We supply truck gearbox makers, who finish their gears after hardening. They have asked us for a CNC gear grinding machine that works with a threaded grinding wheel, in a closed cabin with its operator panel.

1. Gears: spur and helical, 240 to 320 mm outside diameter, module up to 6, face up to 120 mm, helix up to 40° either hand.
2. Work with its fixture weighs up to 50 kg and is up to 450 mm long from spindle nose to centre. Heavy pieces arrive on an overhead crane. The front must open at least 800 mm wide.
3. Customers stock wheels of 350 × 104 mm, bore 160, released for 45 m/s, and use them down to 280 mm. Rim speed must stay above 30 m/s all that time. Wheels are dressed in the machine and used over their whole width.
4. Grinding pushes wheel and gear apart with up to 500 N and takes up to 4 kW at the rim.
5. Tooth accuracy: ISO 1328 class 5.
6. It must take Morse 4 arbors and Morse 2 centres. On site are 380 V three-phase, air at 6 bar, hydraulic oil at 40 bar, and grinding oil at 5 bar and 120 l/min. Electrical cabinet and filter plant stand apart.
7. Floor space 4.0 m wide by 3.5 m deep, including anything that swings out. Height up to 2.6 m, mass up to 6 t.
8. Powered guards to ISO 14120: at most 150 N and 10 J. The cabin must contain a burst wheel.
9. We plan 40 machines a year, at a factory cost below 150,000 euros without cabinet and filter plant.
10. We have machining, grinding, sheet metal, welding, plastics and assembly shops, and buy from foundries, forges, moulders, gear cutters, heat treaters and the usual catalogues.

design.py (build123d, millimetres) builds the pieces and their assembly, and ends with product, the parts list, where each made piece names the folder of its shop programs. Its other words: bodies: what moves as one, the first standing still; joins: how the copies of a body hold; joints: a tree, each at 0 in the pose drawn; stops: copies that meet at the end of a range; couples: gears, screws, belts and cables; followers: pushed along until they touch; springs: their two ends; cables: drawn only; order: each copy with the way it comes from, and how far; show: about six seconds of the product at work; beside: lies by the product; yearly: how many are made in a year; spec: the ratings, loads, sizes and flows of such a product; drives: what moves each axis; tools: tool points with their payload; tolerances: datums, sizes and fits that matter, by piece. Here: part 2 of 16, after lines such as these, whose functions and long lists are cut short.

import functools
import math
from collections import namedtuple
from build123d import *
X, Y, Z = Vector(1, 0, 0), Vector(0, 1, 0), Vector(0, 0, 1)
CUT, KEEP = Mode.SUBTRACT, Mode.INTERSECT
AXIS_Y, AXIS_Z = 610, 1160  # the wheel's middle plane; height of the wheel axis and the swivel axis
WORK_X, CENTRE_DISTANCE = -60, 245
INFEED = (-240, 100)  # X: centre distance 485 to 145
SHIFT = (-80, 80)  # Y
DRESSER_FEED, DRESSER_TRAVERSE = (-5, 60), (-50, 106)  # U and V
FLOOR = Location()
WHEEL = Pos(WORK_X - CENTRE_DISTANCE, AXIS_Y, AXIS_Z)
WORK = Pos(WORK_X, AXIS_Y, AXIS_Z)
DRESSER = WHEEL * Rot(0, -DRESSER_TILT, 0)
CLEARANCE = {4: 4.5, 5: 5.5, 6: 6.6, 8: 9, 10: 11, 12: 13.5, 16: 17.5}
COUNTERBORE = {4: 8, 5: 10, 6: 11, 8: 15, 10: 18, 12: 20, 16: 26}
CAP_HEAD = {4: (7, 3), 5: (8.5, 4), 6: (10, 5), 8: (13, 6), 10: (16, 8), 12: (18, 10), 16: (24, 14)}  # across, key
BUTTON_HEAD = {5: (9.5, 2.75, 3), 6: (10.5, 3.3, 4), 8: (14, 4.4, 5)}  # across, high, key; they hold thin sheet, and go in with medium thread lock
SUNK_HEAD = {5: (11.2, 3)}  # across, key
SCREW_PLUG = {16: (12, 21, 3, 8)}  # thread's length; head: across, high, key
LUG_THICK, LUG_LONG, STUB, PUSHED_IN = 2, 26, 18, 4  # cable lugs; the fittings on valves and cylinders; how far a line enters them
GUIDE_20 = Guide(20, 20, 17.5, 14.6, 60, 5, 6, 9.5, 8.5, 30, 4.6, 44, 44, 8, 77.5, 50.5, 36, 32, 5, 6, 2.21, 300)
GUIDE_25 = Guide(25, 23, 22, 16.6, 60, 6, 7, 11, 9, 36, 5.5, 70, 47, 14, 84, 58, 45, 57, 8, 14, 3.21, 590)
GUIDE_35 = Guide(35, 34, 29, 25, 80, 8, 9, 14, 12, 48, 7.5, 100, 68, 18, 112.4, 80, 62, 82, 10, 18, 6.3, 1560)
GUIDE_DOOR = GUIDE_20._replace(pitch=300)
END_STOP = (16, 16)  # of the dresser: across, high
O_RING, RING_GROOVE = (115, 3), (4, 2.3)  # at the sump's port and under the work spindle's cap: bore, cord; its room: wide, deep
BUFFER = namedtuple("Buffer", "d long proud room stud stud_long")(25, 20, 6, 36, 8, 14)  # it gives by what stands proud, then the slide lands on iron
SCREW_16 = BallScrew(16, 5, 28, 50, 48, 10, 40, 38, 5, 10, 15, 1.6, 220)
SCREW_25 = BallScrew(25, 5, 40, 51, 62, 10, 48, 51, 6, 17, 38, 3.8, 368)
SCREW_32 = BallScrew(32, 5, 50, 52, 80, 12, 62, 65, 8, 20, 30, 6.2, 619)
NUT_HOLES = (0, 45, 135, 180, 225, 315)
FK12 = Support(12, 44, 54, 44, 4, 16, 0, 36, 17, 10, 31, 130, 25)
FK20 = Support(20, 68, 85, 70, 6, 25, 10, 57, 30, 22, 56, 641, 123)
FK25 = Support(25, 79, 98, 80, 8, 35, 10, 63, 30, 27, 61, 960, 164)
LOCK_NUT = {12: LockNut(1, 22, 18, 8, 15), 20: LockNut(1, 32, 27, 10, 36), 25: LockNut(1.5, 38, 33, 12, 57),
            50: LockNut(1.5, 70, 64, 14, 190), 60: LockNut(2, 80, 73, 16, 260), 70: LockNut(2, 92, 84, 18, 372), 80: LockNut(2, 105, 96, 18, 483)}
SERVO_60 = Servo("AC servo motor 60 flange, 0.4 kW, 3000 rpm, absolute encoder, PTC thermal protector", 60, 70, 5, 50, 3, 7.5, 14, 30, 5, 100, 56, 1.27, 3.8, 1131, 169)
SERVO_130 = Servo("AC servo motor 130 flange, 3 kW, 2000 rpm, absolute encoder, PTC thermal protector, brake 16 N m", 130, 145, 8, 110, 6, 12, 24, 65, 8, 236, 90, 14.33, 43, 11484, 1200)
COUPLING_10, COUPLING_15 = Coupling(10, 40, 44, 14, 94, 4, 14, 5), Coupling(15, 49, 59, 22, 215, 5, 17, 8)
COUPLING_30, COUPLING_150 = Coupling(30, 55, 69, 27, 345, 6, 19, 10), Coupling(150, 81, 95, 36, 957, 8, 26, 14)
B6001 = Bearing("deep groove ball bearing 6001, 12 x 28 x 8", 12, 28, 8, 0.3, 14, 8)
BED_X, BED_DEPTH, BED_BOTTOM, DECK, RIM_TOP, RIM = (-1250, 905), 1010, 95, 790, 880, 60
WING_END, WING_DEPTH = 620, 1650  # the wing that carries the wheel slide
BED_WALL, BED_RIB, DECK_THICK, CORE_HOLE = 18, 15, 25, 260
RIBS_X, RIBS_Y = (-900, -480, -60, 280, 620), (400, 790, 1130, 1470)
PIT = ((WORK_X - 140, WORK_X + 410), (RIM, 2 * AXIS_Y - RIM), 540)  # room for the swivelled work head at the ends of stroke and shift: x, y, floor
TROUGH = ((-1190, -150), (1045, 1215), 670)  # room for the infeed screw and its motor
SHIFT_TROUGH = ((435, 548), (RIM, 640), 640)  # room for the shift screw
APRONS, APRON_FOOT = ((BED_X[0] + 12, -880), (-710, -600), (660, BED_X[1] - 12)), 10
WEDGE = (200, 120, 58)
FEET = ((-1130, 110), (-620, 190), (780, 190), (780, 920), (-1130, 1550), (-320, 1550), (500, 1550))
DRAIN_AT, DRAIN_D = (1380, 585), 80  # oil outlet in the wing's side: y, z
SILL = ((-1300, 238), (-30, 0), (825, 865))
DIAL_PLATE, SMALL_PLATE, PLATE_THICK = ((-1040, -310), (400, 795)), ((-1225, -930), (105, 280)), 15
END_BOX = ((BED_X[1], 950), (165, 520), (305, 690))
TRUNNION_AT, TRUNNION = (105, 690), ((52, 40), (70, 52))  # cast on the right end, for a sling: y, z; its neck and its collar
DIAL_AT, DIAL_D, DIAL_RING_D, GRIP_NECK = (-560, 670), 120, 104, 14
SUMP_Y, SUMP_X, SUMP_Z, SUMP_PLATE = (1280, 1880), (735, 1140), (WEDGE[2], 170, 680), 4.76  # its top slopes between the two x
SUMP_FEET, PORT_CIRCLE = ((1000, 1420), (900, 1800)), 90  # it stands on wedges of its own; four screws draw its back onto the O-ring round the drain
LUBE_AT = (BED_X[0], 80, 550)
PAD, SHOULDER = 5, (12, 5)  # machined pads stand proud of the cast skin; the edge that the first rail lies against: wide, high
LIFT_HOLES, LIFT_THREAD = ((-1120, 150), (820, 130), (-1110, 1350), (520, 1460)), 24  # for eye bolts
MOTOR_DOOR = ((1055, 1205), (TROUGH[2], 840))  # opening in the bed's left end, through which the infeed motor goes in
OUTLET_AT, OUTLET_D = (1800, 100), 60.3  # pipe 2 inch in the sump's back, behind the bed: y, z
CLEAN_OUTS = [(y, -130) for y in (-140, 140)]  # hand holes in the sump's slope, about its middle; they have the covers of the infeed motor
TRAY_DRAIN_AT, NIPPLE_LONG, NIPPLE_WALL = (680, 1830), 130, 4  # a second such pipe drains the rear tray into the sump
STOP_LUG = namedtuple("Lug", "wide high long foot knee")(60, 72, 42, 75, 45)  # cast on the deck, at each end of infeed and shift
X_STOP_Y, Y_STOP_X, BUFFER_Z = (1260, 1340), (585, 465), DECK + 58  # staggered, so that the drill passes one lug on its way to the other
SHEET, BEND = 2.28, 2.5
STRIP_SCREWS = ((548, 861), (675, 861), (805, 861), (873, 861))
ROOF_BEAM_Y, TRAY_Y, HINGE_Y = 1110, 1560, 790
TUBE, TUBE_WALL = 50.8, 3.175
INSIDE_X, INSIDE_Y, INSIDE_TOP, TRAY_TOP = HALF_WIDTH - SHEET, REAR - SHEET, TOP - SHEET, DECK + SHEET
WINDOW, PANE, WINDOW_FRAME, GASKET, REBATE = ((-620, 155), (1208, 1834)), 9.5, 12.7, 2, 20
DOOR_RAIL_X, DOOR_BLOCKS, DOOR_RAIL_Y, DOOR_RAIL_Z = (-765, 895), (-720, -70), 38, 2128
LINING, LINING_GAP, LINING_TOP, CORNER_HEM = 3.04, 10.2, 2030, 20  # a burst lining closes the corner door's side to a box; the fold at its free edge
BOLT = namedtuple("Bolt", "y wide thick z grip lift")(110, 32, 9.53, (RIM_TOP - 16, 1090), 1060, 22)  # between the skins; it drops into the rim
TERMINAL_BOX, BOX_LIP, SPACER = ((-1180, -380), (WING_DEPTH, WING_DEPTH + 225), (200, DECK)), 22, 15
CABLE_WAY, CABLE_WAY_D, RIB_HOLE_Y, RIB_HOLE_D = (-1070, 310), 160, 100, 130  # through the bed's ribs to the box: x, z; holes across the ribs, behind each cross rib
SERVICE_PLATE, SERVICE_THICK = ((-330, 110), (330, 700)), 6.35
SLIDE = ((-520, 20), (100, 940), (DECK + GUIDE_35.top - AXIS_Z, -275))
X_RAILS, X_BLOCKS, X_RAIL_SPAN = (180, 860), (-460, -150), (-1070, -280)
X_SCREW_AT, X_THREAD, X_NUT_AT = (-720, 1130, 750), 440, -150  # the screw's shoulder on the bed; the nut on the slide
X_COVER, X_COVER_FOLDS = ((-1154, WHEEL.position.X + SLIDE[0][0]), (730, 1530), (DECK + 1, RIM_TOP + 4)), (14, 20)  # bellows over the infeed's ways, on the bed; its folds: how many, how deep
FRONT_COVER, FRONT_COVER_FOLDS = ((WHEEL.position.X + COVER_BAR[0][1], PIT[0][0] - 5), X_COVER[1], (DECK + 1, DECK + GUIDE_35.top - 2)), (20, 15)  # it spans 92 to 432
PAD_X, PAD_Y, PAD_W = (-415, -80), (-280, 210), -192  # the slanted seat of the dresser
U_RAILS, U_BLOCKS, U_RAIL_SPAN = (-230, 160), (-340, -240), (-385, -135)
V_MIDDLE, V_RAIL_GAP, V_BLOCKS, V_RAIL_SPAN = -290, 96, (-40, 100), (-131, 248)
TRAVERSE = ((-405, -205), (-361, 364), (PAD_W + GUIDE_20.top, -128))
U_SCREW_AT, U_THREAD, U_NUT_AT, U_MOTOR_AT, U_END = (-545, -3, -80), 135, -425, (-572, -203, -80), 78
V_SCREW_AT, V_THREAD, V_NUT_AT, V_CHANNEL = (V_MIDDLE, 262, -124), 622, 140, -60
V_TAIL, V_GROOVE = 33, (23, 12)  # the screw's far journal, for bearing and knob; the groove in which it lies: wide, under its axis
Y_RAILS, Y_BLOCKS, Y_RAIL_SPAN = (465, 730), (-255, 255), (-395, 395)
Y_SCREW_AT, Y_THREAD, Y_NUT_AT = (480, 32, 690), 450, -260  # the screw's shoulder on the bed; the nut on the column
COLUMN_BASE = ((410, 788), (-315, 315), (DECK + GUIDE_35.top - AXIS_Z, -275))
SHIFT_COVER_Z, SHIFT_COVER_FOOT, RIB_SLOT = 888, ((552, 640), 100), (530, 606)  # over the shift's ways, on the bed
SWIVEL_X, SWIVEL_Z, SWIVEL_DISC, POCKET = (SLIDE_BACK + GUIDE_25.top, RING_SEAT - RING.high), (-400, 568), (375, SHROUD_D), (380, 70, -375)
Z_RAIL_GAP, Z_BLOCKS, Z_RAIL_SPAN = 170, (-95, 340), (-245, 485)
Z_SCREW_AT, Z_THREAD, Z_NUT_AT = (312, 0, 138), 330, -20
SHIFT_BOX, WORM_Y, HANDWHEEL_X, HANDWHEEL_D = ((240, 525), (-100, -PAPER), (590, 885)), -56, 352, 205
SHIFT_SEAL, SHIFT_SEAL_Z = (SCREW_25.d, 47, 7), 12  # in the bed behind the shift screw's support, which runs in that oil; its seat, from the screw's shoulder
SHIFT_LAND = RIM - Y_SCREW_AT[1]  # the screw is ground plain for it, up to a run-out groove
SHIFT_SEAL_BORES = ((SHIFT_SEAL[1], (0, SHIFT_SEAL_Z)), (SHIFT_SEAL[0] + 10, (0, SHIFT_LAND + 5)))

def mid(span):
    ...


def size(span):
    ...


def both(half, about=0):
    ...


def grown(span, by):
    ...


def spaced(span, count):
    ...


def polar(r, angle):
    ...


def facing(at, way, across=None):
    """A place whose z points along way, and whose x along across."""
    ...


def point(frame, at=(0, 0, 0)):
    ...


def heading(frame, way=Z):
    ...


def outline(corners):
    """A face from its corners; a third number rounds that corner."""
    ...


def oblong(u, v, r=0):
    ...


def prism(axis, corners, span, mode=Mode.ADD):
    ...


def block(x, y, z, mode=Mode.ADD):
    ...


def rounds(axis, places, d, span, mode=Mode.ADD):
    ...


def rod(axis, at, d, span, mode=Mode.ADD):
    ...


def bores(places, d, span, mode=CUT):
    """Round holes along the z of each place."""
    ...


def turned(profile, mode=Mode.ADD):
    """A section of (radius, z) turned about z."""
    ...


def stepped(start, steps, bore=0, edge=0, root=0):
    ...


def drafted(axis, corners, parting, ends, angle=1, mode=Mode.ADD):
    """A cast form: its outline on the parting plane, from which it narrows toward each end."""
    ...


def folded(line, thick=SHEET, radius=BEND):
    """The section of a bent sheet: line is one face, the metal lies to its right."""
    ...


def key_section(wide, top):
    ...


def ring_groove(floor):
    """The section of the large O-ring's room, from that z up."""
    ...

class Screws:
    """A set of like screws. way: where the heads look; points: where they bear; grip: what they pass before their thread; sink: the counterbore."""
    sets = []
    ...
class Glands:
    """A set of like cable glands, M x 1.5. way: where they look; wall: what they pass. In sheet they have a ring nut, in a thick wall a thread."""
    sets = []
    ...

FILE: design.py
class Ways:
    """Profile rails along the x of frame, seated on its z = 0, with their blocks, screws and end stops."""

    def __init__(self, guide, frame, span, rails, blocks, fixed, moving, grip, sink=0, travel=None, head="Cap"):
        self.guide, self.span, self.long, self.frame, self.stations, self.travel = guide, span, size(span), frame, blocks, travel
        count = int((self.long - 20) // guide.pitch) + 1
        self.holes = [(k - (count - 1) / 2) * guide.pitch for k in range(count)]
        self.rails = [frame * Pos(mid(span), y, 0) for y in rails]
        self.blocks = [frame * Pos(x, y, 0) for y in rails for x in blocks]
        under = guide.height - guide.sink
        self.rail_screws = Screws(fixed, guide.screw, {5: 16, 6: 25, 8: 35}[guide.screw], under, frame, Z, [(mid(span) + x, y, under) for y in rails for x in self.holes])
        length = max(n for n in (8, 10, 12, 16, 20, 25, 30, 35, 40, 45) if n < grip + guide.deep)
        corners = [(x + a, y + b, guide.top + grip) for y in rails for x in blocks for a in both(guide.along / 2) for b in both(guide.across / 2)]
        self.block_screws = Screws(moving, guide.thread, length, grip, frame, Z, corners, sink, head)
        if travel:  # the stops stand beside the second rail, between its blocks if there is room
            (across, high), side = END_STOP, guide.width / 2 + 9
            reach = (guide.long + across) / 2
            self.struck = (1, 0) if size(blocks) - size(travel) > 3 * reach else (0, 1)
            ends = [(blocks[k] + end + way * reach, rails[-1] + side) for k, end, way in zip(self.struck, travel, (-1, 1))]
            self.stops, self.stop_screws = [frame * Pos(*at, 0) for at in ends], Screws(fixed, 6, 25, high, frame, Z, [(*at, high) for at in ends])


def support_holes(support):
    return [polar(support.circle / 2, 45 + 90 * k) for k in range(4)]


class Feed:
    """A ball screw along the z of frame, its shoulder at z = 0, with its fixed support, lock nut, nut, and perhaps a coupling and motor in line."""

    def __init__(self, screw, support, frame, thread, nut, fixed, moving, coupling=None, motor=None, end=None, oiler=0):
        self.oiler = oiler  # the length of the lubrication unit on the nut
        self.screw, self.support, self.frame, self.thread, self.nut, self.coupling, self.motor = screw, support, frame, thread, nut, coupling, motor
        self.seat, self.journal, self.end = -2 - support.seat, support.inner + LOCK_NUT[support.bore].high + 2, end or screw.end_long
        self.lock_nut = frame * facing((0, 0, -support.inner), -Z)
        self.support_screws = Screws(fixed, support.screw, support.screw_long, support.thick - support.sink, frame, -Z,
                                     [(*at, self.seat - support.thick + support.sink) for at in support_holes(support)], support.sink)
        self.nut_screws = Screws(moving, screw.screw, 25 if screw.d > 16 else 16, screw.thick, nut, -Z, [(*polar(screw.circle / 2, a), -screw.thick) for a in NUT_HOLES])
        if motor:
            start = coupling.hub - self.journal - self.end
            self.motor_face = start - coupling.long + coupling.hub - motor.reach
            self.coupling_at, self.motor_at = frame * facing((0, 0, start), -Z), frame * Pos(0, 0, self.motor_face)
            self.motor_screws = servo_screws(fixed, motor, self.motor_at)

    def seats(self, frame, to=35):
        """Bores and taps the carrier's bearing wall, as far as that z, and its motor wall."""
        place = frame.inverse() * self.frame
        bores([place], self.support.pilot, (self.seat - 0.5, to))
        self.support_screws.tap(frame)
        if self.motor:
            bores([place], self.motor.spigot, (self.motor_face - 0.5, self.motor_face + 25))
            self.motor_screws.tap(frame)

    def nut_seat(self, frame):
        bores([frame.inverse() * self.nut], self.screw.nut, (-0.5, 60))
        self.nut_screws.tap(frame)


def servo_screws(body, motor, place):
    return Screws(body, motor.screw, {5: 16, 8: 20 if motor.flange < 12 else 25, 12: 40}[motor.screw], motor.flange, place, -Z, [(*polar(motor.circle / 2, 45 + 90 * k), -motor.flange) for k in range(4)])


def clamp_screws(coupling):
    """The y and z of a coupling's two screws."""
    return [(coupling.aside, z) for z in (coupling.inset, coupling.long - coupling.inset)]


def plug_stations(motor):
    """Where the plugs for power and encoder stand along a motor."""
    return (-0.4 * motor.long, 0.45 * motor.cover - motor.long)


# ================================================================ standard parts
@functools.cache
def make_screw(head, d, length):
    with BuildPart() as screw:
        tip = [(0, -length), (d / 2 - 0.5, -length), (d / 2, 0.5 - length)]
        if head == "Cap":
            (across, key), high = CAP_HEAD[d], d
            turned([*tip, (d / 2, 0), (across / 2, 0), (across / 2, 0.9 * high), (across / 2 - 0.1 * high, high), (0, high)])
        elif head == "Button":
            across, high, key = BUTTON_HEAD[d]
            turned([*tip, (d / 2, 0), (across / 2, 0), (across / 2, 0.15 * high), (0.43 * across, 0.5 * high), (0.24 * across, high), (0, high)])
        else:
            (across, key), high = SUNK_HEAD[d], 0
            turned([*tip, (d / 2, (d - across) / 2), (across / 2, 0), (0, 0)])
        prism("Z", [polar(key / math.sqrt(3), 60 * k) for k in range(6)], (0.45 * (high or -d), high), CUT)
    return screw.part


@functools.cache
def make_set_screw(length=10):  # ISO 4026 M6
    with BuildPart() as screw:
        turned([(0, -length), (2, -length), (3, 1 - length), (3, 0), (0, 0)])
        prism("Z", [polar(1.73, 60 * k) for k in range(6)], (-3.5, 0), CUT)
    return screw.part


def make_nut(d, flats, high):  # ISO 4032 and ISO 4035
    with BuildPart() as nut:
        stepped(0, [(1.15 * flats, high)], d, 0.6)
        prism("Z", [polar(flats / math.sqrt(3), 60 * k) for k in range(6)], (0, high), KEEP)
    return nut.part


@functools.cache
def make_dowel(d, long):  # ISO 2338
    with BuildPart() as pin:
        stepped(0, [(d, long)], edge=d / 10)
    return pin.part


def make_cable_lug(d):  # DIN 46234 on a serrated lock washer; its barrel points to +y
    with BuildPart() as lug:
        rod("Z", (0, 0), 2 * d, (0, LUG_THICK))
        block(both(3), (0, LUG_LONG - 10), (0, LUG_THICK))
        rod("Y", (0, 4), 8, (LUG_LONG - 12, LUG_LONG))
        rod("Z", (0, 0), d + 0.4, (0, LUG_THICK), CUT)
    return lug.part


@functools.cache
def make_screw_plug(d=16):  # DIN 908, pitch 1.5; the thread points to -z
    long, across, high, key = SCREW_PLUG[d]
    with BuildPart() as plug:
        stepped(-long, [(d, 0), (across, high)], edge=0.5)
        prism("Z", [polar(key / math.sqrt(3), 60 * k) for k in range(6)], (high - 7.5, high), CUT)
    return plug.part


def make_breather(d):  # the thread points to -z
    with BuildPart() as breather:
        stepped(-8, [(d, 0), (d + 4, 2), (0.8 * d, 10), (d + 4, 17, 2)], edge=0.5)
        prism("Z", [polar(d / 2 + 1.5, 60 * k) for k in range(6)], (2, 8))
        rod("Z", (0, 0), d / 2, (-8, 12), CUT)
    return breather.part


@functools.cache
def make_spring(spring):
    with BuildPart() as coils:
        stepped(0, [(spring.outer, spring.fitted)], spring.outer - 2 * spring.wire)
    return coils.part


@functools.cache
def make_sight_glass():  # M16x1.5; the thread points to -z
    with BuildPart() as glass:
        stepped(-9, [(16, 0), (19, 7)], edge=0.5)
        prism("Z", [polar(11, 60 * k) for k in range(6)], (0, 6))
        rod("Z", (0, 0), 11, (-9, 4), CUT)
    return glass.part


def rail_section(guide, play):
    w, n, h = guide.width / 2 + play, guide.waist / 2 + play, guide.height
    side = [(w, -play), (w, h * 0.45), (n, h * 0.58), (n, h * 0.68), (w, h * 0.8), (w, h * 0.95 + play), (w - h * 0.05, h + play)]
    return side + [(-y, z) for y, z in side[::-1]]


@functools.cache
def make_rail(ways):
    guide, places = ways.guide, [(x, 0) for x in ways.holes]
    with BuildPart() as rail:
        prism("X", rail_section(guide, 0), both(ways.long / 2))
        rounds("Z", places, guide.hole, (0, guide.height), CUT)
        rounds("Z", places, guide.head, (guide.height - guide.sink, guide.height), CUT)
    return rail.part


def block_holes(guide):
    return [(x, y) for x in both(guide.along / 2) for y in both(guide.across / 2)]


@functools.cache
def make_rail_block(guide):
    with BuildPart() as carriage:
        block(both(guide.steel / 2), both(guide.body / 2), (guide.gap, guide.top))
        block(both(guide.steel / 2), both(guide.wide / 2), (guide.top - guide.flange, guide.top))
        block(both(guide.long / 2), both(0.48 * guide.body), (guide.gap, 0.95 * guide.top))  # end caps with their wipers
        prism("X", rail_section(guide, 0.15), both(guide.long / 2), CUT)
        rounds("Z", block_holes(guide), guide.thread, (guide.top - guide.deep - 2, guide.top), CUT)
    return carriage.part


@functools.cache
def make_end_stop():
    with BuildPart() as stop:
        stepped(0, [END_STOP], CLEARANCE[6], 0.5)
    return stop.part


def make_ball_screw(feed):
    with BuildPart() as screw:
        stepped(-feed.journal - feed.end, [(feed.screw.end, -feed.journal), (feed.support.bore, 0), (feed.screw.d, feed.thread)])
        if feed is Y_FEED:
            block(both(2.5), (feed.screw.end / 2 - 3, feed.screw.end), both(9, WORM_WHEEL_AT), CUT)  # keyseat 5
            r = feed.screw.d / 2
            turned([(r - 0.7, 0), (r, 0), (r, 2)], CUT)  # it leads the seal's lip on
            turned(oblong((r - 1.5, r), (SHIFT_LAND, SHIFT_LAND + 4)), CUT)
        if feed is V_FEED:
            rod("Z", (0, 0), B6001.bore, (feed.thread, feed.thread + V_TAIL))
    return screw.part


@functools.cache
def make_ball_nut(screw, oiler=0):  # the flange seats on z = 0
    with BuildPart() as nut:
        stepped(-screw.thick, [(screw.flange, 0), (screw.nut, screw.nut_long - screw.thick)], screw.d + 0.4)
        block(both(screw.flange), both(screw.flats / 2), both(screw.nut_long), KEEP)
        if oiler:
            stepped(screw.nut_long - screw.thick, [(screw.nut - 1, screw.nut_long - screw.thick + oiler)], screw.d + 0.4)
        rounds("Z", [polar(screw.circle / 2, a) for a in NUT_HOLES], CLEARANCE[screw.screw], (-screw.thick, 0), CUT)
    return nut.part


@functools.cache
def make_support_housing(support):
    seat = -2 - support.seat
    back = seat - support.thick
    with BuildPart() as housing:
        stepped(back, [(support.round, seat), (support.pilot, -2)], 1.4 * support.bore + 3.1)
        block(both(support.square / 2), both(support.square / 2), both(support.inner), KEEP)
        rounds("Z", support_holes(support), CLEARANCE[support.screw], (back, seat), CUT)
        if support.sink:  # the heads lie below the lock nut, which a hook spanner reaches all round
            rounds("Z", support_holes(support), COUNTERBORE[support.screw], (back, back + support.sink), CUT)
    return housing.part


@functools.cache
def make_support_inner(support):
    with BuildPart() as inner:
        stepped(-support.inner, [(1.4 * support.bore + 3, 0)], support.bore)
    return inner.part


@functools.cache
def make_lock_nut(d):  # its ground face lies on z = 0
    nut = LOCK_NUT[d]
    with BuildPart() as ring:
        stepped(0, [(nut.face, 1), (nut.outside, nut.high)], d)
        with PolarLocations(nut.outside / 2, 4):
            Box(nut.outside / 14, nut.outside / 10, 2 * nut.high, mode=CUT)
    return ring.part


@functools.cache
def make_coupling(coupling, first, second):
    waves, (across, key) = spaced((coupling.hub, coupling.long - coupling.hub), 8), CAP_HEAD[coupling.screw]
    with BuildPart() as part:
        stepped(0, [(coupling.d, coupling.hub), *((coupling.d * (0.95 if k % 2 else 0.8), z) for k, z in enumerate(waves[1:])), (coupling.d, coupling.long)])
        rod("Z", (0, 0), first, (0, coupling.hub), CUT)
        rod("Z", (0, 0), 0.7 * coupling.d, (coupling.hub, coupling.long - coupling.hub), CUT)
        rod("Z", (0, 0), second, (coupling.long - coupling.hub, coupling.long), CUT)
        for span in ((0, 0.7 * coupling.hub), (coupling.long - 0.7 * coupling.hub, coupling.long)):
            block(both(0.5), (0, coupling.d), span, CUT)  # slits of the clamp hubs
        for y, z in clamp_screws(coupling):  # their heads look to +x
            rod("X", (y, z), across + 1, (across, coupling.d), CUT)
            prism("X", [(y + u, z + v) for u, v in (polar(key / math.sqrt(3), 60 * k) for k in range(6))], (across - 0.6 * coupling.screw, across), CUT)
    return part.part


@functools.cache
def make_servo_case(motor):  # the flange lies on z = 0, the plugs face +y
    half, back, corners = motor.square / 2, 0.3 * motor.cover - motor.long, [polar(motor.circle / 2, 45 + 90 * k) for k in range(4)]
    with BuildPart() as case:
        block(both(half), both(half), (back, 0))
        chamfer(case.edges().filter_by(Axis.Z), 0.06 * motor.square)
        block(both(motor.cover / 2), both(motor.cover / 2), (-motor.long, back))
        rounds("Z", corners, 2 * CLEARANCE[motor.screw], (-motor.long, -motor.flange), CUT)
        rounds("Z", corners, CLEARANCE[motor.screw], (-motor.flange, 0), CUT)
        rod("Z", (0, 0), motor.spigot, (0, motor.proud))
        for z in plug_stations(motor):
            block(both(0.3 * half), (0.7 * half, 1.3 * half), both(0.1 * motor.cover, z))  # plug bases
        rod("Z", (0, 0), motor.shaft + 0.2, (-0.8 * motor.long, motor.proud), CUT)
    return case.part


@functools.cache
def make_servo_shaft(motor, keyed=False):
    with BuildPart() as shaft:
        stepped(-0.75 * motor.long, [(motor.shaft, motor.reach)])
        if keyed:
            prism("Z", key_section(motor.key, motor.shaft / 2 + 0.4 * motor.key), (0.28 * motor.reach, 0.88 * motor.reach))
    return shaft.part


def race(bearing, gap):  # the ball track, on which the rings part
    r, ball = (bearing.bore + bearing.outside) / 4 + gap, (bearing.outside - bearing.bore) / 14
    return [(r, 0), (r, 0.3 * bearing.wide), (r + ball, bearing.wide / 2), (r, 0.7 * bearing.wide), (r, bearing.wide)]


@functools.cache
def make_outer_ring(bearing):
    with BuildPart() as ring:
        turned([*race(bearing, 0.05), *((bearing.outside / 2, z, bearing.corner) for z in (bearing.wide, 0))])
    return ring.part


@functools.cache
def make_inner_ring(bearing):
    with BuildPart() as ring:
        turned([*race(bearing, 0), *((bearing.bore / 2, z, bearing.corner) for z in (bearing.wide, 0))])
    return ring.part


@functools.cache
def make_key(wide, high, long):  # DIN 6885 B; it lies along z on y = 0
    with BuildPart() as key:
        prism("Z", key_section(wide, high), both(long / 2))
    return key.part


@functools.cache
def make_fitting(d, stub, long):  # hose couplings; the thread points to -z
    with BuildPart() as fitting:
        stepped(-stub, [(d, 0), (1.1 * d, 0.55 * long), (1.3 * d, 0.85 * long), (d, long)], 0.6 * d)
        prism("Z", [polar(0.8 * d, 60 * k) for k in range(6)], (0, 0.4 * d))
        rod("Z", (0, 0), 0.6 * d, (0, long), CUT)
    return fitting.part


def gland_body(d, long):
    """A gland on z = 0 with its cap nut."""
    with BuildPart(mode=Mode.PRIVATE) as body:
        prism("Z", [polar(0.58 * d + 3, 60 * k) for k in range(6)], (0, 5))
        turned([(0, 5), (d / 2, 5), (d / 2, 8), (d / 2 + 2, 8), (d / 2 + 2, long, 3), (0, long)])
    return body.part


@functools.cache
def make_gland(d):  # EN 62444; the thread points to -z
    with BuildPart() as gland:
        add(gland_body(d, 12 + d // 2))
        rod("Z", (0, 0), d, (-9, 0))
        rod("Z", (0, 0), 0.8 * d + 0.2, (-9, d + 12), CUT)
    return gland.part


def arch(across, foot, top, corner, inset=0, thick=0):
    """The section of a bellows or of its end plate: its outside, then, if it has a thickness, its inside."""
    (left, right), high = grown(across, -inset), top - inset
    line = [(left, foot), (left, high - corner), (left + corner, high), (right - corner, high), (right, high - corner), (right, foot)]
    return line + (arch(across, foot, top, corner, inset + thick)[::-1] if thick else [])


def pleats(plane, span, folds, deep, *section):
    loft([plane.offset(at) * outline(arch(*section, (deep - 1.5) * (k % 2), 1.5)) for k, at in enumerate(spaced(span, 2 * folds + 1))], ruled=True)


@functools.cache
def make_star_knob(stud):  # DIN 6336, 63 across, M12; the stud points to -z
    with BuildPart() as knob:
        turned([(0, -stud), (5, -stud), (6, 1 - stud), (6, 0), (13, 0), (13, 18), (31.5, 24), (31.5, 38, 5), (0, 40)])
        rounds("Z", [polar(36, 360 * k / 7) for k in range(7)], 18, (15, 41), CUT)
    return knob.part


# ================================================================ where the ways, screws and motors lie
X_WAYS = Ways(GUIDE_35, Pos(0, AXIS_Y, DECK), X_RAIL_SPAN, X_RAILS, [WHEEL.position.X + x for x in X_BLOCKS], "bed", "wheel slide", 30, 75)
Y_WAYS = Ways(GUIDE_35, Pos(WORK_X, AXIS_Y, DECK) * Rot(0, 0, 90), Y_RAIL_SPAN, [-x for x in Y_RAILS[::-1]], Y_BLOCKS, "bed", "column", 30, 460)  # two counterbores pass the shroud and drain it
Z_WAYS = Ways(GUIDE_25, WORK * facing((SWIVEL_X[0], 0, 0), -X, Z), Z_RAIL_SPAN, both(Z_RAIL_GAP / 2), Z_BLOCKS, "swivel", "work slide", 22, 148)
U_WAYS = Ways(GUIDE_20, DRESSER * Pos(0, 0, PAD_W), U_RAIL_SPAN, U_RAILS, U_BLOCKS, "wheel slide", "dresser slide", 20, 15, DRESSER_FEED)
V_WAYS = Ways(GUIDE_20, DRESSER * Pos(V_MIDDLE, 0, TRAVERSE[2][1]) * Rot(0, 0, 90), V_RAIL_SPAN, both(V_RAIL_GAP / 2), V_BLOCKS, "dresser slide", "dresser table", 11, 18, DRESSER_TRAVERSE)
LOWER_DOOR_WAYS = Ways(GUIDE_DOOR, Pos(0, DOOR_RAIL_Y, RIM_TOP), DOOR_RAIL_X, [0], DOOR_BLOCKS, "bed", "door", 6.35, head="Countersunk")
UPPER_DOOR_WAYS = Ways(GUIDE_DOOR, facing((0, ROOF_BEAM_Y, DOOR_RAIL_Z), -Y), DOOR_RAIL_X, [0], DOOR_BLOCKS, "bed", "door", SHEET, head="Button")

X_FEED = Feed(SCREW_32, FK25, facing(X_SCREW_AT, X), X_THREAD, facing((WHEEL.position.X + X_NUT_AT, *X_SCREW_AT[1:]), X), "bed", "wheel slide", COUPLING_30, SERVO_130, oiler=20)
Y_FEED = Feed(SCREW_25, FK20, facing(Y_SCREW_AT, Y), Y_THREAD, facing((Y_SCREW_AT[0], AXIS_Y + Y_NUT_AT, Y_SCREW_AT[2]), Y), "bed", "column")
Z_FEED = Feed(SCREW_32, FK25, WORK * facing(Z_SCREW_AT, -Z, -Y), Z_THREAD, WORK * facing((*Z_SCREW_AT[:2], Z_NUT_AT), -Z), "swivel", "work slide", COUPLING_30, SERVO_130, oiler=20)
U_FEED = Feed(SCREW_16, FK12, DRESSER * facing(U_SCREW_AT, X), U_THREAD, DRESSER * facing((U_NUT_AT, *U_SCREW_AT[1:]), -X), "dresser slide", "wheel slide", end=U_END, oiler=15)
V_FEED = Feed(SCREW_16, FK12, DRESSER * facing(V_SCREW_AT, -Y), V_THREAD, DRESSER * facing((V_MIDDLE, V_NUT_AT, V_SCREW_AT[2]), -Y), "dresser slide", "dresser table", COUPLING_10, SERVO_60, oiler=15)

Bracket = namedtuple("Bracket", "feed screws frame reach across long eye")  # about its nut, the slide toward +y: the foot's level and sizes, the half sizes of the eye
BRACKET_FOOT, BRACKET_EYE, BRACKET_HEEL, BRACKET_STOCK = 36, 40, 12, 3  # the heel lengthens the eye behind the nut


def nut_bracket_casting(bracket):  # a wedge that goes from the width of the eye to that of the foot, and spreads along the screw to the foot's whole length
    (left, right), (wide, high), middle, stock = bracket.across, bracket.eye, BRACKET_EYE / 2, BRACKET_STOCK
    under, top, (front, back) = bracket.reach - BRACKET_FOOT, bracket.reach + stock + 1, both(bracket.long / 2, middle)
    heel = BRACKET_EYE + BRACKET_HEEL
    with BuildPart(mode=Mode.PRIVATE) as casting:
        drafted("Z", [(-wide, -high, 8), (wide, -high, 8), (wide, high, 10), (right, under, 10), (right, top), (left, top), (left, under, 10), (-wide, high, 10)], middle, (front - stock, back))
        prism("X", [(-high, -stock), (high + 5, -stock, 3), (under, front - stock), (top, front - stock), (top, back), (under, back, 10), (bracket.feed.screw.nut / 2 + 8, heel, 8), (-high, heel)],
              both(2 * wide), KEEP)
    return casting.part


def make_nut_bracket(bracket):
    whole = both(2 * bracket.reach)
    with BuildPart() as part:
        add(nut_bracket_casting(bracket))
        block(whole, (bracket.reach, whole[1]), whole, CUT)  # the foot's sole
        block(whole, whole, (whole[0], (BRACKET_EYE - bracket.long) / 2), CUT)  # its end
        block(whole, both(bracket.eye[1] + 2), (-BRACKET_STOCK, 0), CUT)  # the seat of the nut's flange
        bracket.feed.nut_seat(bracket.frame)
        bracket.screws.tap(bracket.frame)
    return part.part


# ================================================================ bed
def corners_of(u, v, inset):
    return [(a, b) for a in grown(u, -inset) for b in grown(v, -inset)]


DIAL = facing((DIAL_AT[0], -PLATE_THICK, DIAL_AT[1]), -Y)
SILL_SCREWS = Screws("bed", 8, 35, 20, FLOOR, -Y, [(x, -20, mid(SILL[2]) - 4) for x in spaced((-1180, 170), 5)], 11)
DIAL_PLATE_SCREWS = Screws("bed", 8, 20, 6, FLOOR, -Y, [(x, -6, z) for x, z in corners_of(*DIAL_PLATE, 25)], 10)
SMALL_PLATE_SCREWS = Screws("bed", 8, 20, 6, FLOOR, -Y, [(x, -6, z) for x, z in corners_of(*SMALL_PLATE, 22)], 10)
END_BOX_SCREWS = Screws("bed", 8, 35, 20, FLOOR, X, [(BED_X[1] + 20, y, z) for y, z in corners_of(*END_BOX[1:], 15)], 26)
SUMP_SCREWS = Screws("bed", 12, 40, SUMP_PLATE, FLOOR, X, [(WING_END + SUMP_PLATE, y, z) for y, z in ((1255, 160), (1255, 430), (1255, 705), (1590, 705))])
SUMP_PORT = facing((WING_END, *DRAIN_AT), X)
SUMP_PORT_SCREWS = Screws("bed", 8, 20, SUMP_PLATE, SUMP_PORT, Z, [(*polar(PORT_CIRCLE / 2, 45 + 90 * k), SUMP_PLATE) for k in range(4)])
SUMP_SLOPE = facing((mid(SUMP_X), mid(SUMP_Y), mid(SUMP_Z[1:])), (size(SUMP_Z[1:]), 0, size(SUMP_X)), Y)
LUBE_SCREWS = Screws("bed", 8, 20, 6, FLOOR, -X, [(BED_X[0] - 6, LUBE_AT[1], z) for z in both(105, LUBE_AT[2])])
DIAL_ENCODER_SCREWS = Screws("bed", 4, 16, 8, DIAL, Z, [(*polar(24, 90 + 120 * k), -7) for k in range(3)], 8)
PIVOT_SCREWS = Screws("bed", 12, 40, 20, FLOOR, -X, [(BED_X[0] - 20, y, z) for y in (60, 170) for z in (150, 270)], 3)
STRIP_BED_SCREWS = Screws("bed", 6, 12, SHEET, FLOOR, -Y, [(x, -SHEET, z) for x, z in STRIP_SCREWS], head="Button")
POST_FOOT_SCREWS = Screws("bed", 8, 20, 6.35, FLOOR, Z, [(x, 34, RIM_TOP + 6.35) for x in (-900, -875)])
FLOOR_TUBE_SCREWS = Screws("bed", 12, 40, TUBE_WALL + SHEET, FLOOR, Z, [(x, TRAY_Y + 10 + TUBE / 2, TRAY_TOP + TUBE_WALL) for x in spaced((-1100, 540), 3)], TUBE)
X_COVER_SCREWS = Screws("bed", 6, 16, 4.76, FLOOR, Z, [(X_COVER[0][0] - 22, y, DECK + 4.76) for y in grown(X_COVER[1], -40)])
FRONT_COVER_SCREWS = Screws("bed", 6, 16, 4.76, FLOOR, X, [(FRONT_COVER[0][1] + 4.76, y, DECK + 15) for y in grown(FRONT_COVER[1], -130)])
FRONT_COVER_LUGS = [(both(20, place.position.Y), (DECK - PAD, DECK + 28)) for place in FRONT_COVER_SCREWS.places]
BUFFERS = {"X": [facing((WHEEL.position.X + edge + end, y, BUFFER_Z), way) for y, edge, end, way in zip(X_STOP_Y, SLIDE[0], INFEED, (X, -X))],
           "Y": [facing((x, AXIS_Y + edge + end, BUFFER_Z), way) for x, edge, end, way in zip(Y_STOP_X, COLUMN_BASE[1], SHIFT, (Y, -Y))]}  # their tips
ALL_BUFFERS = BUFFERS["X"] + BUFFERS["Y"]
TRAY_SCREWS = Screws("bed", 6, 12, SHEET, FLOOR, Z, [(BED_X[1] - 12, y, TRAY_TOP) for y in spaced((110, BED_DEPTH - 50), 3)], head="Button")
SHIFT_COVER_SCREWS = Screws("bed", 6, 12, SHEET, FLOOR, Z, [(x, SHIFT_COVER_FOOT[1] - 10, TRAY_TOP) for x in (SHIFT_COVER_FOOT[0][0] + 12, RIB_SLOT[1] - 10)], head="Button")
SHIFT_BOX_DOWELS = [facing((x, 0, z), -Y) for x, z in ((288, 865), (393, 610))]  # reamed when the worm's play has been set
SHIFT_BOX_SCREWS = Screws("bed", 10, 45, 30, FLOOR, -Y, [(x, -30, z) for x, z in ((262, 612), (262, 862), (503, 862), (534, 612))], 71)


MOTOR_COVER = tuple(grown(span, 25) for span in MOTOR_DOOR)
MOTOR_COVER_SCREWS = Screws("bed", 6, 16, 3.04 + GASKET, FLOOR, -X, [(BED_X[0] - 3.04 - GASKET, y, z) for y, z in corners_of(*MOTOR_COVER, 12)])
SUMP_COVERS = [SUMP_SLOPE * Pos(*at, 0) * facing((BED_X[0], *map(mid, MOTOR_DOOR)), -X).inverse() for at in CLEAN_OUTS]
SUMP_COVER_SCREWS = [Screws("bed", 6, 16, MOTOR_COVER_SCREWS.grip, cover, -X, [point(place) for place in MOTOR_COVER_SCREWS.places]) for cover in SUMP_COVERS]
BOX_PLATE = (grown(TERMINAL_BOX[0], -26), (400, DECK - 40))
BOX_PLATE_Y = WING_DEPTH + SHEET + SPACER + 3.04
BOX_PLATE_SCREWS = Screws("bed", 8, 35, BOX_PLATE_Y - WING_DEPTH, FLOOR, Y, [(x, BOX_PLATE_Y, z) for x, z in corners_of(*BOX_PLATE, 14)])
BOX_FOOT_SCREWS = Screws("bed", 6, 12, SHEET, FLOOR, Y, [(x, WING_DEPTH + SHEET, TERMINAL_BOX[2][0] + 25) for x in grown(BOX_PLATE[0], -14)], head="Button")
EARTH_SCREW = Screws("bed", 6, 16, SHEET + LUG_THICK, FLOOR, Y, [(-945, WING_DEPTH + SHEET + LUG_THICK, 290)])
SERVICE_PLATE_SCREWS = Screws("bed", 8, 20, SERVICE_THICK, FLOOR, Y, [(x, WING_DEPTH + SERVICE_THICK, z) for x, z in corners_of(*SERVICE_PLATE, 16)])
SHIFT_GLAND = Glands("bed", 20, BED_WALL + PAD, FLOOR, -Y, [(700, 0, 490)])
CONSOLE_GLANDS = Glands("bed", 20, BED_WALL + PAD, FLOOR, -X, [(BED_X[0], 245, 200), (BED_X[0], 285, 180)])
PUMP_GLAND = Glands("bed", 16, BED_WALL + PAD, FLOOR, -X, [(BED_X[0], 200, 560)])
INFEED_GLANDS = Glands("bed", 20, BED_WALL + PAD, FLOOR, Z, [(-1165, y, TROUGH[2] + PAD) for y in both(45, X_SCREW_AT[1])])
CONDUIT_ELBOW = Pos(-1150, 680, DECK)
BOLT_X = LINING_GAP / 2 - INSIDE_X
BOLT_SOCKET, SOCKET_FLOOR = oblong(both(5.5, BOLT_X), both(BOLT.wide / 2 + 7, BOLT.y), 5), BOLT.z[0] - 8
DRAIN_X, CAST_X, CAST_DECK = PIT[0][1] - 65, grown(BED_X, -PAD), DECK - PAD
X_WALLS = [[X_SCREW_AT[0] + x for x in wall] for wall in ((X_FEED.motor_face, X_FEED.motor_face + 20), (X_FEED.seat, -2))]
BED_TAPS = (X_WAYS.rail_screws, Y_WAYS.rail_screws, FRONT_COVER_SCREWS, LOWER_DOOR_WAYS.rail_screws, SILL_SCREWS, DIAL_PLATE_SCREWS, SMALL_PLATE_SCREWS, END_BOX_SCREWS, SUMP_SCREWS, SUMP_PORT_SCREWS,
            LUBE_SCREWS, PIVOT_SCREWS, STRIP_BED_SCREWS, POST_FOOT_SCREWS, FLOOR_TUBE_SCREWS, TRAY_SCREWS, X_COVER_SCREWS, SHIFT_BOX_SCREWS, MOTOR_COVER_SCREWS, BOX_PLATE_SCREWS, BOX_FOOT_SCREWS, EARTH_SCREW, SERVICE_PLATE_SCREWS,
            SHIFT_COVER_SCREWS)

BED_GLANDS = (SHIFT_GLAND, CONSOLE_GLANDS, PUMP_GLAND, INFEED_GLANDS)


def square(at, side):
    return tuple(both(side / 2, v) for v in at)


def rail_seats(ways, axis):
    """Along and across each rail."""
    frames = [point(rail) for rail in ways.rails]
    along, half = both(ways.long / 2, frames[0]["XY".index(axis)]), ways.guide.width / 2 + 6
    return [(along, both(half, at["YX".index(axis)]))[::1 if axis == "X" else -1] for at in frames]


X_SHOULDER = (X_RAIL_SPAN, [AXIS_Y + X_RAILS[0] - GUIDE_35.width / 2 - y for y in (SHOULDER[0], 0)])
Y_SHOULDER = ([WORK_X + Y_RAILS[1] + GUIDE_35.width / 2 + x for x in (0, SHOULDER[0])], [AXIS_Y + y for y in Y_RAIL_SPAN])
BED_PADS = (  # the way that they look, their level, and their two spans
    ("-Y", 0, [DIAL_PLATE, SMALL_PLATE, ((SHIFT_BOX[0][0], SHIFT_BOX[0][1] + 15), (SHIFT_BOX[2][0], RIM_TOP)), (CAST_X, (SILL[2][0], RIM_TOP)), square(point(SHIFT_GLAND.places[0])[::2], 36)]),
    ("-X", BED_X[0], [((35, 195), (125, 295)), (both(45, LUBE_AT[1]), both(120, LUBE_AT[2])), MOTOR_COVER, ((222, 308), (158, 222)), square(point(PUMP_GLAND.places[0])[1:], 36)]),
    ("+X", BED_X[1], [END_BOX[1:]]),
    ("+X", WING_END, [((SUMP_Y[0] - 50, WING_DEPTH - 20), (130, SUMP_Z[2] + 50))]),
    ("+Y", WING_DEPTH, [*(square((x, z), 44) for s in (BOX_PLATE_SCREWS, BOX_FOOT_SCREWS, EARTH_SCREW, SERVICE_PLATE_SCREWS) for x, _, z in map(point, s.places)), square(CABLE_WAY, CABLE_WAY_D + 30)]),
    ("+Z", DECK, [*rail_seats(X_WAYS, "X"), *rail_seats(Y_WAYS, "Y"), ((BED_X[0] + RIM, X_COVER[0][0] + 6), X_COVER[1]), ((CAST_X[0], WING_END - PAD), (TRAY_Y, WING_DEPTH - PAD)),
                  ((WING_END - 25, WING_END - PAD), (BED_DEPTH - 8, TRAY_Y)), ((WING_END - 25, CAST_X[1]), (BED_DEPTH - 18, BED_DEPTH - PAD)), ((BED_X[1] - 28, CAST_X[1]), (RIM, BED_DEPTH - PAD)),
                  *(square(at, 60) for at in (*LIFT_HOLES, point(CONDUIT_ELBOW)[:2])), (SHIFT_COVER_FOOT[0], (RIM - 10, SHIFT_COVER_FOOT[1]))]),
)
BED_OPENINGS = (("Y", (RIBS_X[0] + 30, RIBS_X[1] - 30), grown(DIAL_PLATE[1], -55)), ("Y", grown(SMALL_PLATE[0], -50), grown(SMALL_PLATE[1], -45)),
                ("X", (END_BOX[1][0] + 40, RIBS_Y[0] - 30), grown(END_BOX[2], -60)))


def bed_rooms():  # the cored cells between walls and ribs
    wall = BED_WALL + PAD
    xs, ys = (BED_X[0] + wall, *RIBS_X, BED_X[1] - wall), (wall, *RIBS_Y, WING_DEPTH - wall)
    with BuildPart(mode=Mode.PRIVATE) as rooms:
        for y in zip(ys, ys[1:]):
            row = [x for x in zip(xs, xs[1:]) if x[0] < WING_END or y[0] < BED_DEPTH]
            for x in row:
                cell_x = (x[0] + BED_RIB / 2 * (x[0] in RIBS_X), x[1] - (wall if x[1] == WING_END and y[1] > BED_DEPTH else BED_RIB / 2 * (x[1] in RIBS_X)))
                cell_y = (y[0] + BED_RIB / 2 * (y[0] in RIBS_Y), min(y[1] - BED_RIB / 2 * (y[1] in RIBS_Y), WING_DEPTH if x[0] < WING_END else BED_DEPTH - wall))
                prism("Z", oblong(cell_x, cell_y, 15), (BED_BOTTOM + BED_WALL, CAST_DECK - DECK_THICK))
                if min(size(cell_x), size(cell_y)) > CORE_HOLE + 20 and all(math.dist(foot, (mid(cell_x), mid(cell_y))) > CORE_HOLE for foot in FEET):
                    rod("Z", (mid(cell_x), mid(cell_y)), CORE_HOLE, (BED_BOTTOM, BED_BOTTOM + BED_WALL))
            rod("X", (y[0] + min(size(y) / 2, RIB_HOLE_Y), CABLE_WAY[1]), RIB_HOLE_D, (mid(row[0]), mid(row[-1])))
        rod("Y", CABLE_WAY, CABLE_WAY_D, (mid(ys[:2]), WING_DEPTH + 20))
        for x, y, floor in (PIT, ((BED_X[0], TROUGH[0][1]), *TROUGH[1:]), SHIFT_TROUGH):
            block(grown(x, BED_WALL), (0, y[1] + BED_WALL) if y[0] == RIM else grown(y, BED_WALL), (floor - BED_WALL, DECK), CUT)
        rod("X", (mid(SHIFT_TROUGH[1]), SHIFT_TROUGH[2] + 19), 40 + 2 * BED_RIB, (PIT[0][1], SHIFT_TROUGH[0][0] + 10), CUT)
        rod("Y", (DRAIN_X, DRAIN_AT[1]), DRAIN_D + 2 * BED_WALL, (PIT[1][1], DRAIN_AT[0] + 65), CUT)
        rod("X", DRAIN_AT, DRAIN_D + BED_WALL, (DRAIN_X, WING_END), CUT)
        rounds("Z", LIFT_HOLES, 60, (DECK - 65, DECK), CUT)
        rounds("Z", [point(place, (0, 0, -STOP_LUG.long))[:2] for place in ALL_BUFFERS], 2 * STOP_LUG.foot, (DECK - 55, DECK), CUT)
        bores([SUMP_PORT], PORT_CIRCLE + 40, (-40, 0))
        for held in (FLOOR_TUBE_SCREWS, PIVOT_SCREWS, SUMP_SCREWS):  # bosses behind the larger threads
            bores(held.places, 40, (-held.length - 16, -held.grip))
    return rooms.part


def stop_lug(buffer, stock):
    top, way = DECK + STOP_LUG.high, Vector(heading(buffer))
    with BuildPart(mode=Mode.PRIVATE) as lug:
        prism("Y", [(stock, CAST_DECK), (stock, top), (-STOP_LUG.long, top, 10), (-STOP_LUG.long, DECK + STOP_LUG.knee, 15), (-STOP_LUG.foot, CAST_DECK)], both(STOP_LUG.wide / 2))
    return facing((*point(buffer, (0, 0, -BUFFER.proud))[:2], 0), Z, way) * lug.part


def buffer_room(buffer):
    """The plan of the pocket that is milled from above into a lug's face."""
    place = facing((*point(buffer)[:2], 0), Z, heading(buffer))
    return [(*point(place, (x, y, 0))[:2], r) for x, y, r in oblong(both(BUFFER.long), both(BUFFER.room / 2), 5)]


def bed_casting(stock=0):
    """The bed with that much stock on the faces that are machined."""
    (left, right), rear, wing, front_row = CAST_X, WING_DEPTH - PAD, WING_END - PAD, BED_DEPTH - PAD
    with BuildPart(mode=Mode.PRIVATE) as bed:
        prism("Z", [(left, PAD, 12), (right, PAD, 12), (right, front_row, 12), (wing, front_row, 20), (wing, rear, 12), (left, rear, 12)], (BED_BOTTOM, CAST_DECK))
        prism("Z", [(left, PAD, 12), (right, PAD, 12), (right, RIM), (BED_X[0] + RIM, RIM, 20), (BED_X[0] + RIM, TRAY_Y - 2), (left, TRAY_Y - 2)], (CAST_DECK, RIM_TOP + stock))
        block((right - BED_WALL, BED_X[1] + stock), (-stock, RIM), (CAST_DECK, RIM_TOP + stock))  # the rim's end meets the tray's lip
        for (sign, axis), level, pads in BED_PADS:
            way = int(sign + "1")
            for u, v in pads:
                prism(axis, oblong(u, v, min(6, size(u) / 3, size(v) / 3)), sorted((level - way * BED_WALL, level + way * stock)))
        for x, y in ((X_SHOULDER[0], (X_SHOULDER[1][0], X_SHOULDER[1][1] + stock)), ((Y_SHOULDER[0][0] - stock, Y_SHOULDER[0][1]), Y_SHOULDER[1])):
            block(x, y, (CAST_DECK, DECK + SHOULDER[1] + stock))
        add(bed_rooms(), mode=CUT)
        for x, y in FEET:
            prism("Z", oblong(both(WEDGE[0] / 2, x), both(WEDGE[1] / 2, y), 10), (WEDGE[2] - stock, BED_BOTTOM + BED_WALL))
            for side in both(52, x):
                prism("Z", oblong(both(28, side), both(40, y), 12), (WEDGE[2] - stock, BED_BOTTOM), CUT)
        for x in APRONS:
            block(x, (PAD, PAD + BED_WALL), (APRON_FOOT, BED_BOTTOM))
        for x, y, floor in (PIT, TROUGH, SHIFT_TROUGH):
            prism("Z", oblong(x, y, 20 if floor != SHIFT_TROUGH[2] else 10), (floor, DECK + 20), CUT)
        prism("X", oblong(*MOTOR_DOOR, 10), (BED_X[0] - stock, TROUGH[0][0] + 20), CUT)
        rounds("Z", [point(place)[:2] for place in INFEED_GLANDS.places], 36, (TROUGH[2], TROUGH[2] + PAD + stock))
        rod("X", (mid(SHIFT_TROUGH[1]), SHIFT_TROUGH[2] + 19), 40, (PIT[0][1], SHIFT_TROUGH[0][0] + 10), CUT)
        rod("Y", (DRAIN_X, DRAIN_AT[1]), DRAIN_D, (PIT[1][1] - 25, DRAIN_AT[0] + 45), CUT)  # oil runs from the pit to the sump
        rod("X", DRAIN_AT, DRAIN_D - 10, (DRAIN_X, WING_END + stock), CUT)
        for face, back in X_WALLS:
            block((face - stock, back), TROUGH[1], (TROUGH[2], X_SCREW_AT[2] + 72))
        for y, z in FRONT_COVER_LUGS:
            block((FRONT_COVER[0][1] - 25, FRONT_COVER[0][1] + stock), y, z)
        add([stop_lug(place, stock) for place in ALL_BUFFERS])
        for start, (d, end) in zip((-PAD, TRUNNION[0][1]), TRUNNION):
            rod("X", TRUNNION_AT, d, (BED_X[1] + start, BED_X[1] + end))
        for axis, u, v in BED_OPENINGS:
            prism(axis, oblong(u, v, 25), grown((0, BED_WALL + PAD) if axis == "Y" else (right - BED_WALL, BED_X[1]), stock), CUT)
    return bed.part


def make_bed():
    with BuildPart() as bed:
        add(bed_casting())
        rounds("Z", FEET, 22, (WEDGE[2], BED_BOTTOM + BED_WALL), CUT)  # anchor bolts
        rounds("Z", LIFT_HOLES, LIFT_THREAD, (DECK - 48, DECK), CUT)
        rod("X", (X_SCREW_AT[1], TROUGH[2] + 10), 16, (X_WALLS[0][0], X_WALLS[1][1]), CUT)  # drains the motor's room
        bores([CONDUIT_ELBOW], 32, (-DECK_THICK - PAD, 0))
        prism("Z", BOLT_SOCKET, (SOCKET_FLOOR, RIM_TOP), CUT)
        bores(SHIFT_BOX_DOWELS, 9.98, (-17, 0))
        revolve(SUMP_PORT * (Plane.XZ * outline(ring_groove(-RING_GROOVE[1]))), Axis(SUMP_PORT), mode=CUT)
        for d, span in SHIFT_SEAL_BORES:
            bores([Y_FEED.frame], d, span)
        for buffer in ALL_BUFFERS:
            prism("Z", buffer_room(buffer), (BUFFER_Z - BUFFER.room / 2, RIM_TOP), CUT)
        bores(ALL_BUFFERS, BUFFER.stud, (-BUFFER.proud - STOP_LUG.long, 0))
        X_FEED.seats(FLOOR)
        Y_FEED.seats(FLOOR, SHIFT_SEAL_Z - SHIFT_SEAL[2] - 2)
        for held in BED_TAPS:
            held.tap(FLOOR)
        for through in BED_GLANDS:
            through.seat(FLOOR)
    return bed.part


@functools.cache
def make_buffer():  # its tip lies on z = 0
    with BuildPart() as buffer:
        stepped(-BUFFER.long - BUFFER.stud_long, [(BUFFER.stud, -BUFFER.long), (BUFFER.d, 0, 2)])
    return buffer.part


def motor_cover(span):
    prism("X", oblong(*MOTOR_COVER, 6), span)
    MOTOR_COVER_SCREWS.clear()


def make_motor_cover():
    with BuildPart() as cover:
        motor_cover((BED_X[0] - GASKET - 3.04, BED_X[0] - GASKET))
    return cover.part


def make_motor_cover_gasket():
    with BuildPart() as gasket:
        motor_cover((BED_X[0] - GASKET, BED_X[0]))
        prism("X", oblong(*MOTOR_DOOR, 10), (BED_X[0] - GASKET, BED_X[0]), CUT)
    return gasket.part


@functools.cache
def make_levelling_wedge():
    with BuildPart() as wedge:
        prism("Z", oblong(both(WEDGE[0] / 2), both(WEDGE[1] / 2), 6), (0, WEDGE[2]))
        rod("Z", (0, 0), 24, (0, WEDGE[2]), CUT)
        prism("X", [(y, z + WEDGE[2] / 2) for y, z in (polar(13.8, 60 * k) for k in range(6))], (-WEDGE[0] / 2 - 14, -WEDGE[0] / 2))
    return wedge.part


def make_sill():
    x, y, z = SILL
    with BuildPart() as sill:
        block(x, y, z)
        block(x, (y[0] + 6, y[1] - 6), (z[1] - 8, z[1]), CUT)  # gutter
        block(x, (y[0], y[0] + 3), (z[1] - 14, z[1] - 10), CUT)
        SILL_SCREWS.clear()
    return sill.part


def bed_plate(spans, stock=0):
    """A cast cover on the bed's front, with stock on its back."""
    with BuildPart(mode=Mode.PRIVATE) as plate:
        drafted("Y", oblong(*spans, 15), stock, [-PLATE_THICK], 2)
        fillet(plate.edges().group_by(Axis.Y)[0], 3)
    return plate.part


def make_dial_plate():
    with BuildPart() as plate:
        add(bed_plate(DIAL_PLATE))
        bores([DIAL], 36.02, (-PLATE_THICK, 0))  # spigot of an encoder 58
        DIAL_PLATE_SCREWS.clear()
        DIAL_ENCODER_SCREWS.clear(FLOOR)
    return plate.part


def make_small_plate():
    with BuildPart() as plate:
        add(bed_plate(SMALL_PLATE))
        SMALL_PLATE_SCREWS.clear()
    return plate.part


def end_cover_casting(stock=0):
    (back, face), y, z = END_BOX
    with BuildPart(mode=Mode.PRIVATE) as cover:
        drafted("X", oblong(y, z, 10), back, [face])
        fillet(cover.edges().group_by(Axis.X)[-1], 3)
        if stock:
            prism("X", oblong(y, z, 10), (back - stock, back))
        drafted("X", oblong(grown(y, -8), grown(z, -8), 55), back - stock, [face - 8], 2, CUT)
        fillet([edge for edge in cover.edges() if abs(edge.center().X - face + 8) < 1e-3], 5)
    return cover.part


def make_end_cover():
    with BuildPart() as cover:
        add(end_cover_casting())
        END_BOX_SCREWS.clear()
    return cover.part


def make_dial_encoder_case():  # encoder 58, clamp flange
    with BuildPart() as case:
        stepped(-PLATE_THICK - 46, [(58, -PLATE_THICK), (36, 10 - PLATE_THICK)])
        rod("Z", (0, 0), 10.1, (-50, 0), CUT)
        DIAL_ENCODER_SCREWS.tap()
    return case.part


def make_dial_encoder_shaft():
    with BuildPart() as shaft:
        stepped(-48, [(10, 30)])
    return shaft.part


def scale_ticks(r, count, span):  # round-bottomed and at an open edge
    rounds("Z", [polar(r + 0.3, 360 * k / count) for k in range(count)], 1.191, span, CUT)


def make_dial_ring():  # the bright drum with the scale
    with BuildPart() as ring:
        stepped(2, [(DIAL_RING_D, 28), (DIAL_RING_D - 6, 32), (DIAL_RING_D, 62), (30, 84)], edge=0.5)
        rod("Z", (0, 0), 10.02, (2, 34), CUT)
        bores([facing((0, 0, 16), X)], 6, (4, 18))
        bores([facing((0, 0, 16), X)], 8, (18, DIAL_RING_D))
        scale_ticks(DIAL_RING_D / 2, 50, (2, 8))
    return ring.part


def make_dial_wheel():
    with BuildPart() as wheel:
        turned([(14.98, 63), (15.98, 62), (DIAL_D / 2 - 8, 62), (DIAL_D / 2, 70, 6), (DIAL_D / 2, 92, 5), (DIAL_D / 2 - 18, 92, 4), (DIAL_D / 2 - 22, 80, 2), (14.98, 80)])
        rod("Z", polar(DIAL_D / 2 - 10, 150), 8, (75, 93), CUT)
    return wheel.part


@functools.cache
def make_crank_grip(long, stud=12):  # fixed handle, M8 stud
    with BuildPart() as grip:
        turned([(0, -stud), (4, -stud), (4, 0), (GRIP_NECK / 2, 0), (GRIP_NECK / 2, 0.15 * long), (11, 0.7 * long, 40), (9, long, 5), (0, long)])
    return grip.part


def make_infeed_bellows():
    x, y, z = X_COVER
    with BuildPart() as bellows:
        pleats(Plane.YZ, x, *X_COVER_FOLDS, y, *z, 12)
    return bellows.part


def make_infeed_bellows_end():
    (face, _), y, (_, top) = X_COVER
    with BuildPart() as end:
        prism("Y", folded([(face, top), (face, DECK), (face - 33, DECK)], 4.76, 6), y)
        X_COVER_SCREWS.clear()
    return end.part


def make_front_bellows():
    x, y, z = FRONT_COVER
    with BuildPart() as bellows:
        pleats(Plane.YZ, x, *FRONT_COVER_FOLDS, y, *z, 12)
    return bellows.part


def make_front_bellows_end():  # its tongue shuts the screw's trough off from the pit, but for a gap that drains it
    (_, face), (front, back), (foot, top) = FRONT_COVER
    (near, far), low = grown(TROUGH[1], -4), TROUGH[2] + 12
    with BuildPart() as end:
        prism("X", [(front, foot - 3), (near, foot - 3), (near, low, 6), (far, low, 6), (far, foot - 3), (back, foot - 3), (back, top, 6), (front, top, 6)], (face, face + 4.76))
        FRONT_COVER_SCREWS.clear()
    return end.part


def sump_line():
    left = WING_END + SUMP_PLATE
    return [(left, SUMP_Z[2]), (SUMP_X[0], SUMP_Z[2]), (SUMP_X[1], SUMP_Z[1]), (SUMP_X[1], SUMP_Z[0]), (left, SUMP_Z[0])]


def make_sump_back():
    with BuildPart() as back:
        prism("X", oblong((SUMP_Y[0] - 50, SUMP_Y[1]), (SUMP_Z[0], SUMP_Z[2] + 50), 6), (WING_END, WING_END + SUMP_PLATE))
        rod("X", DRAIN_AT, DRAIN_D - 10, (WING_END, WING_END + SUMP_PLATE), CUT)
        rod("X", OUTLET_AT, OUTLET_D - 2 * NIPPLE_WALL, (WING_END, WING_END + SUMP_PLATE), CUT)
        for held in (SUMP_SCREWS, SUMP_PORT_SCREWS):
            held.clear(FLOOR)
    return back.part
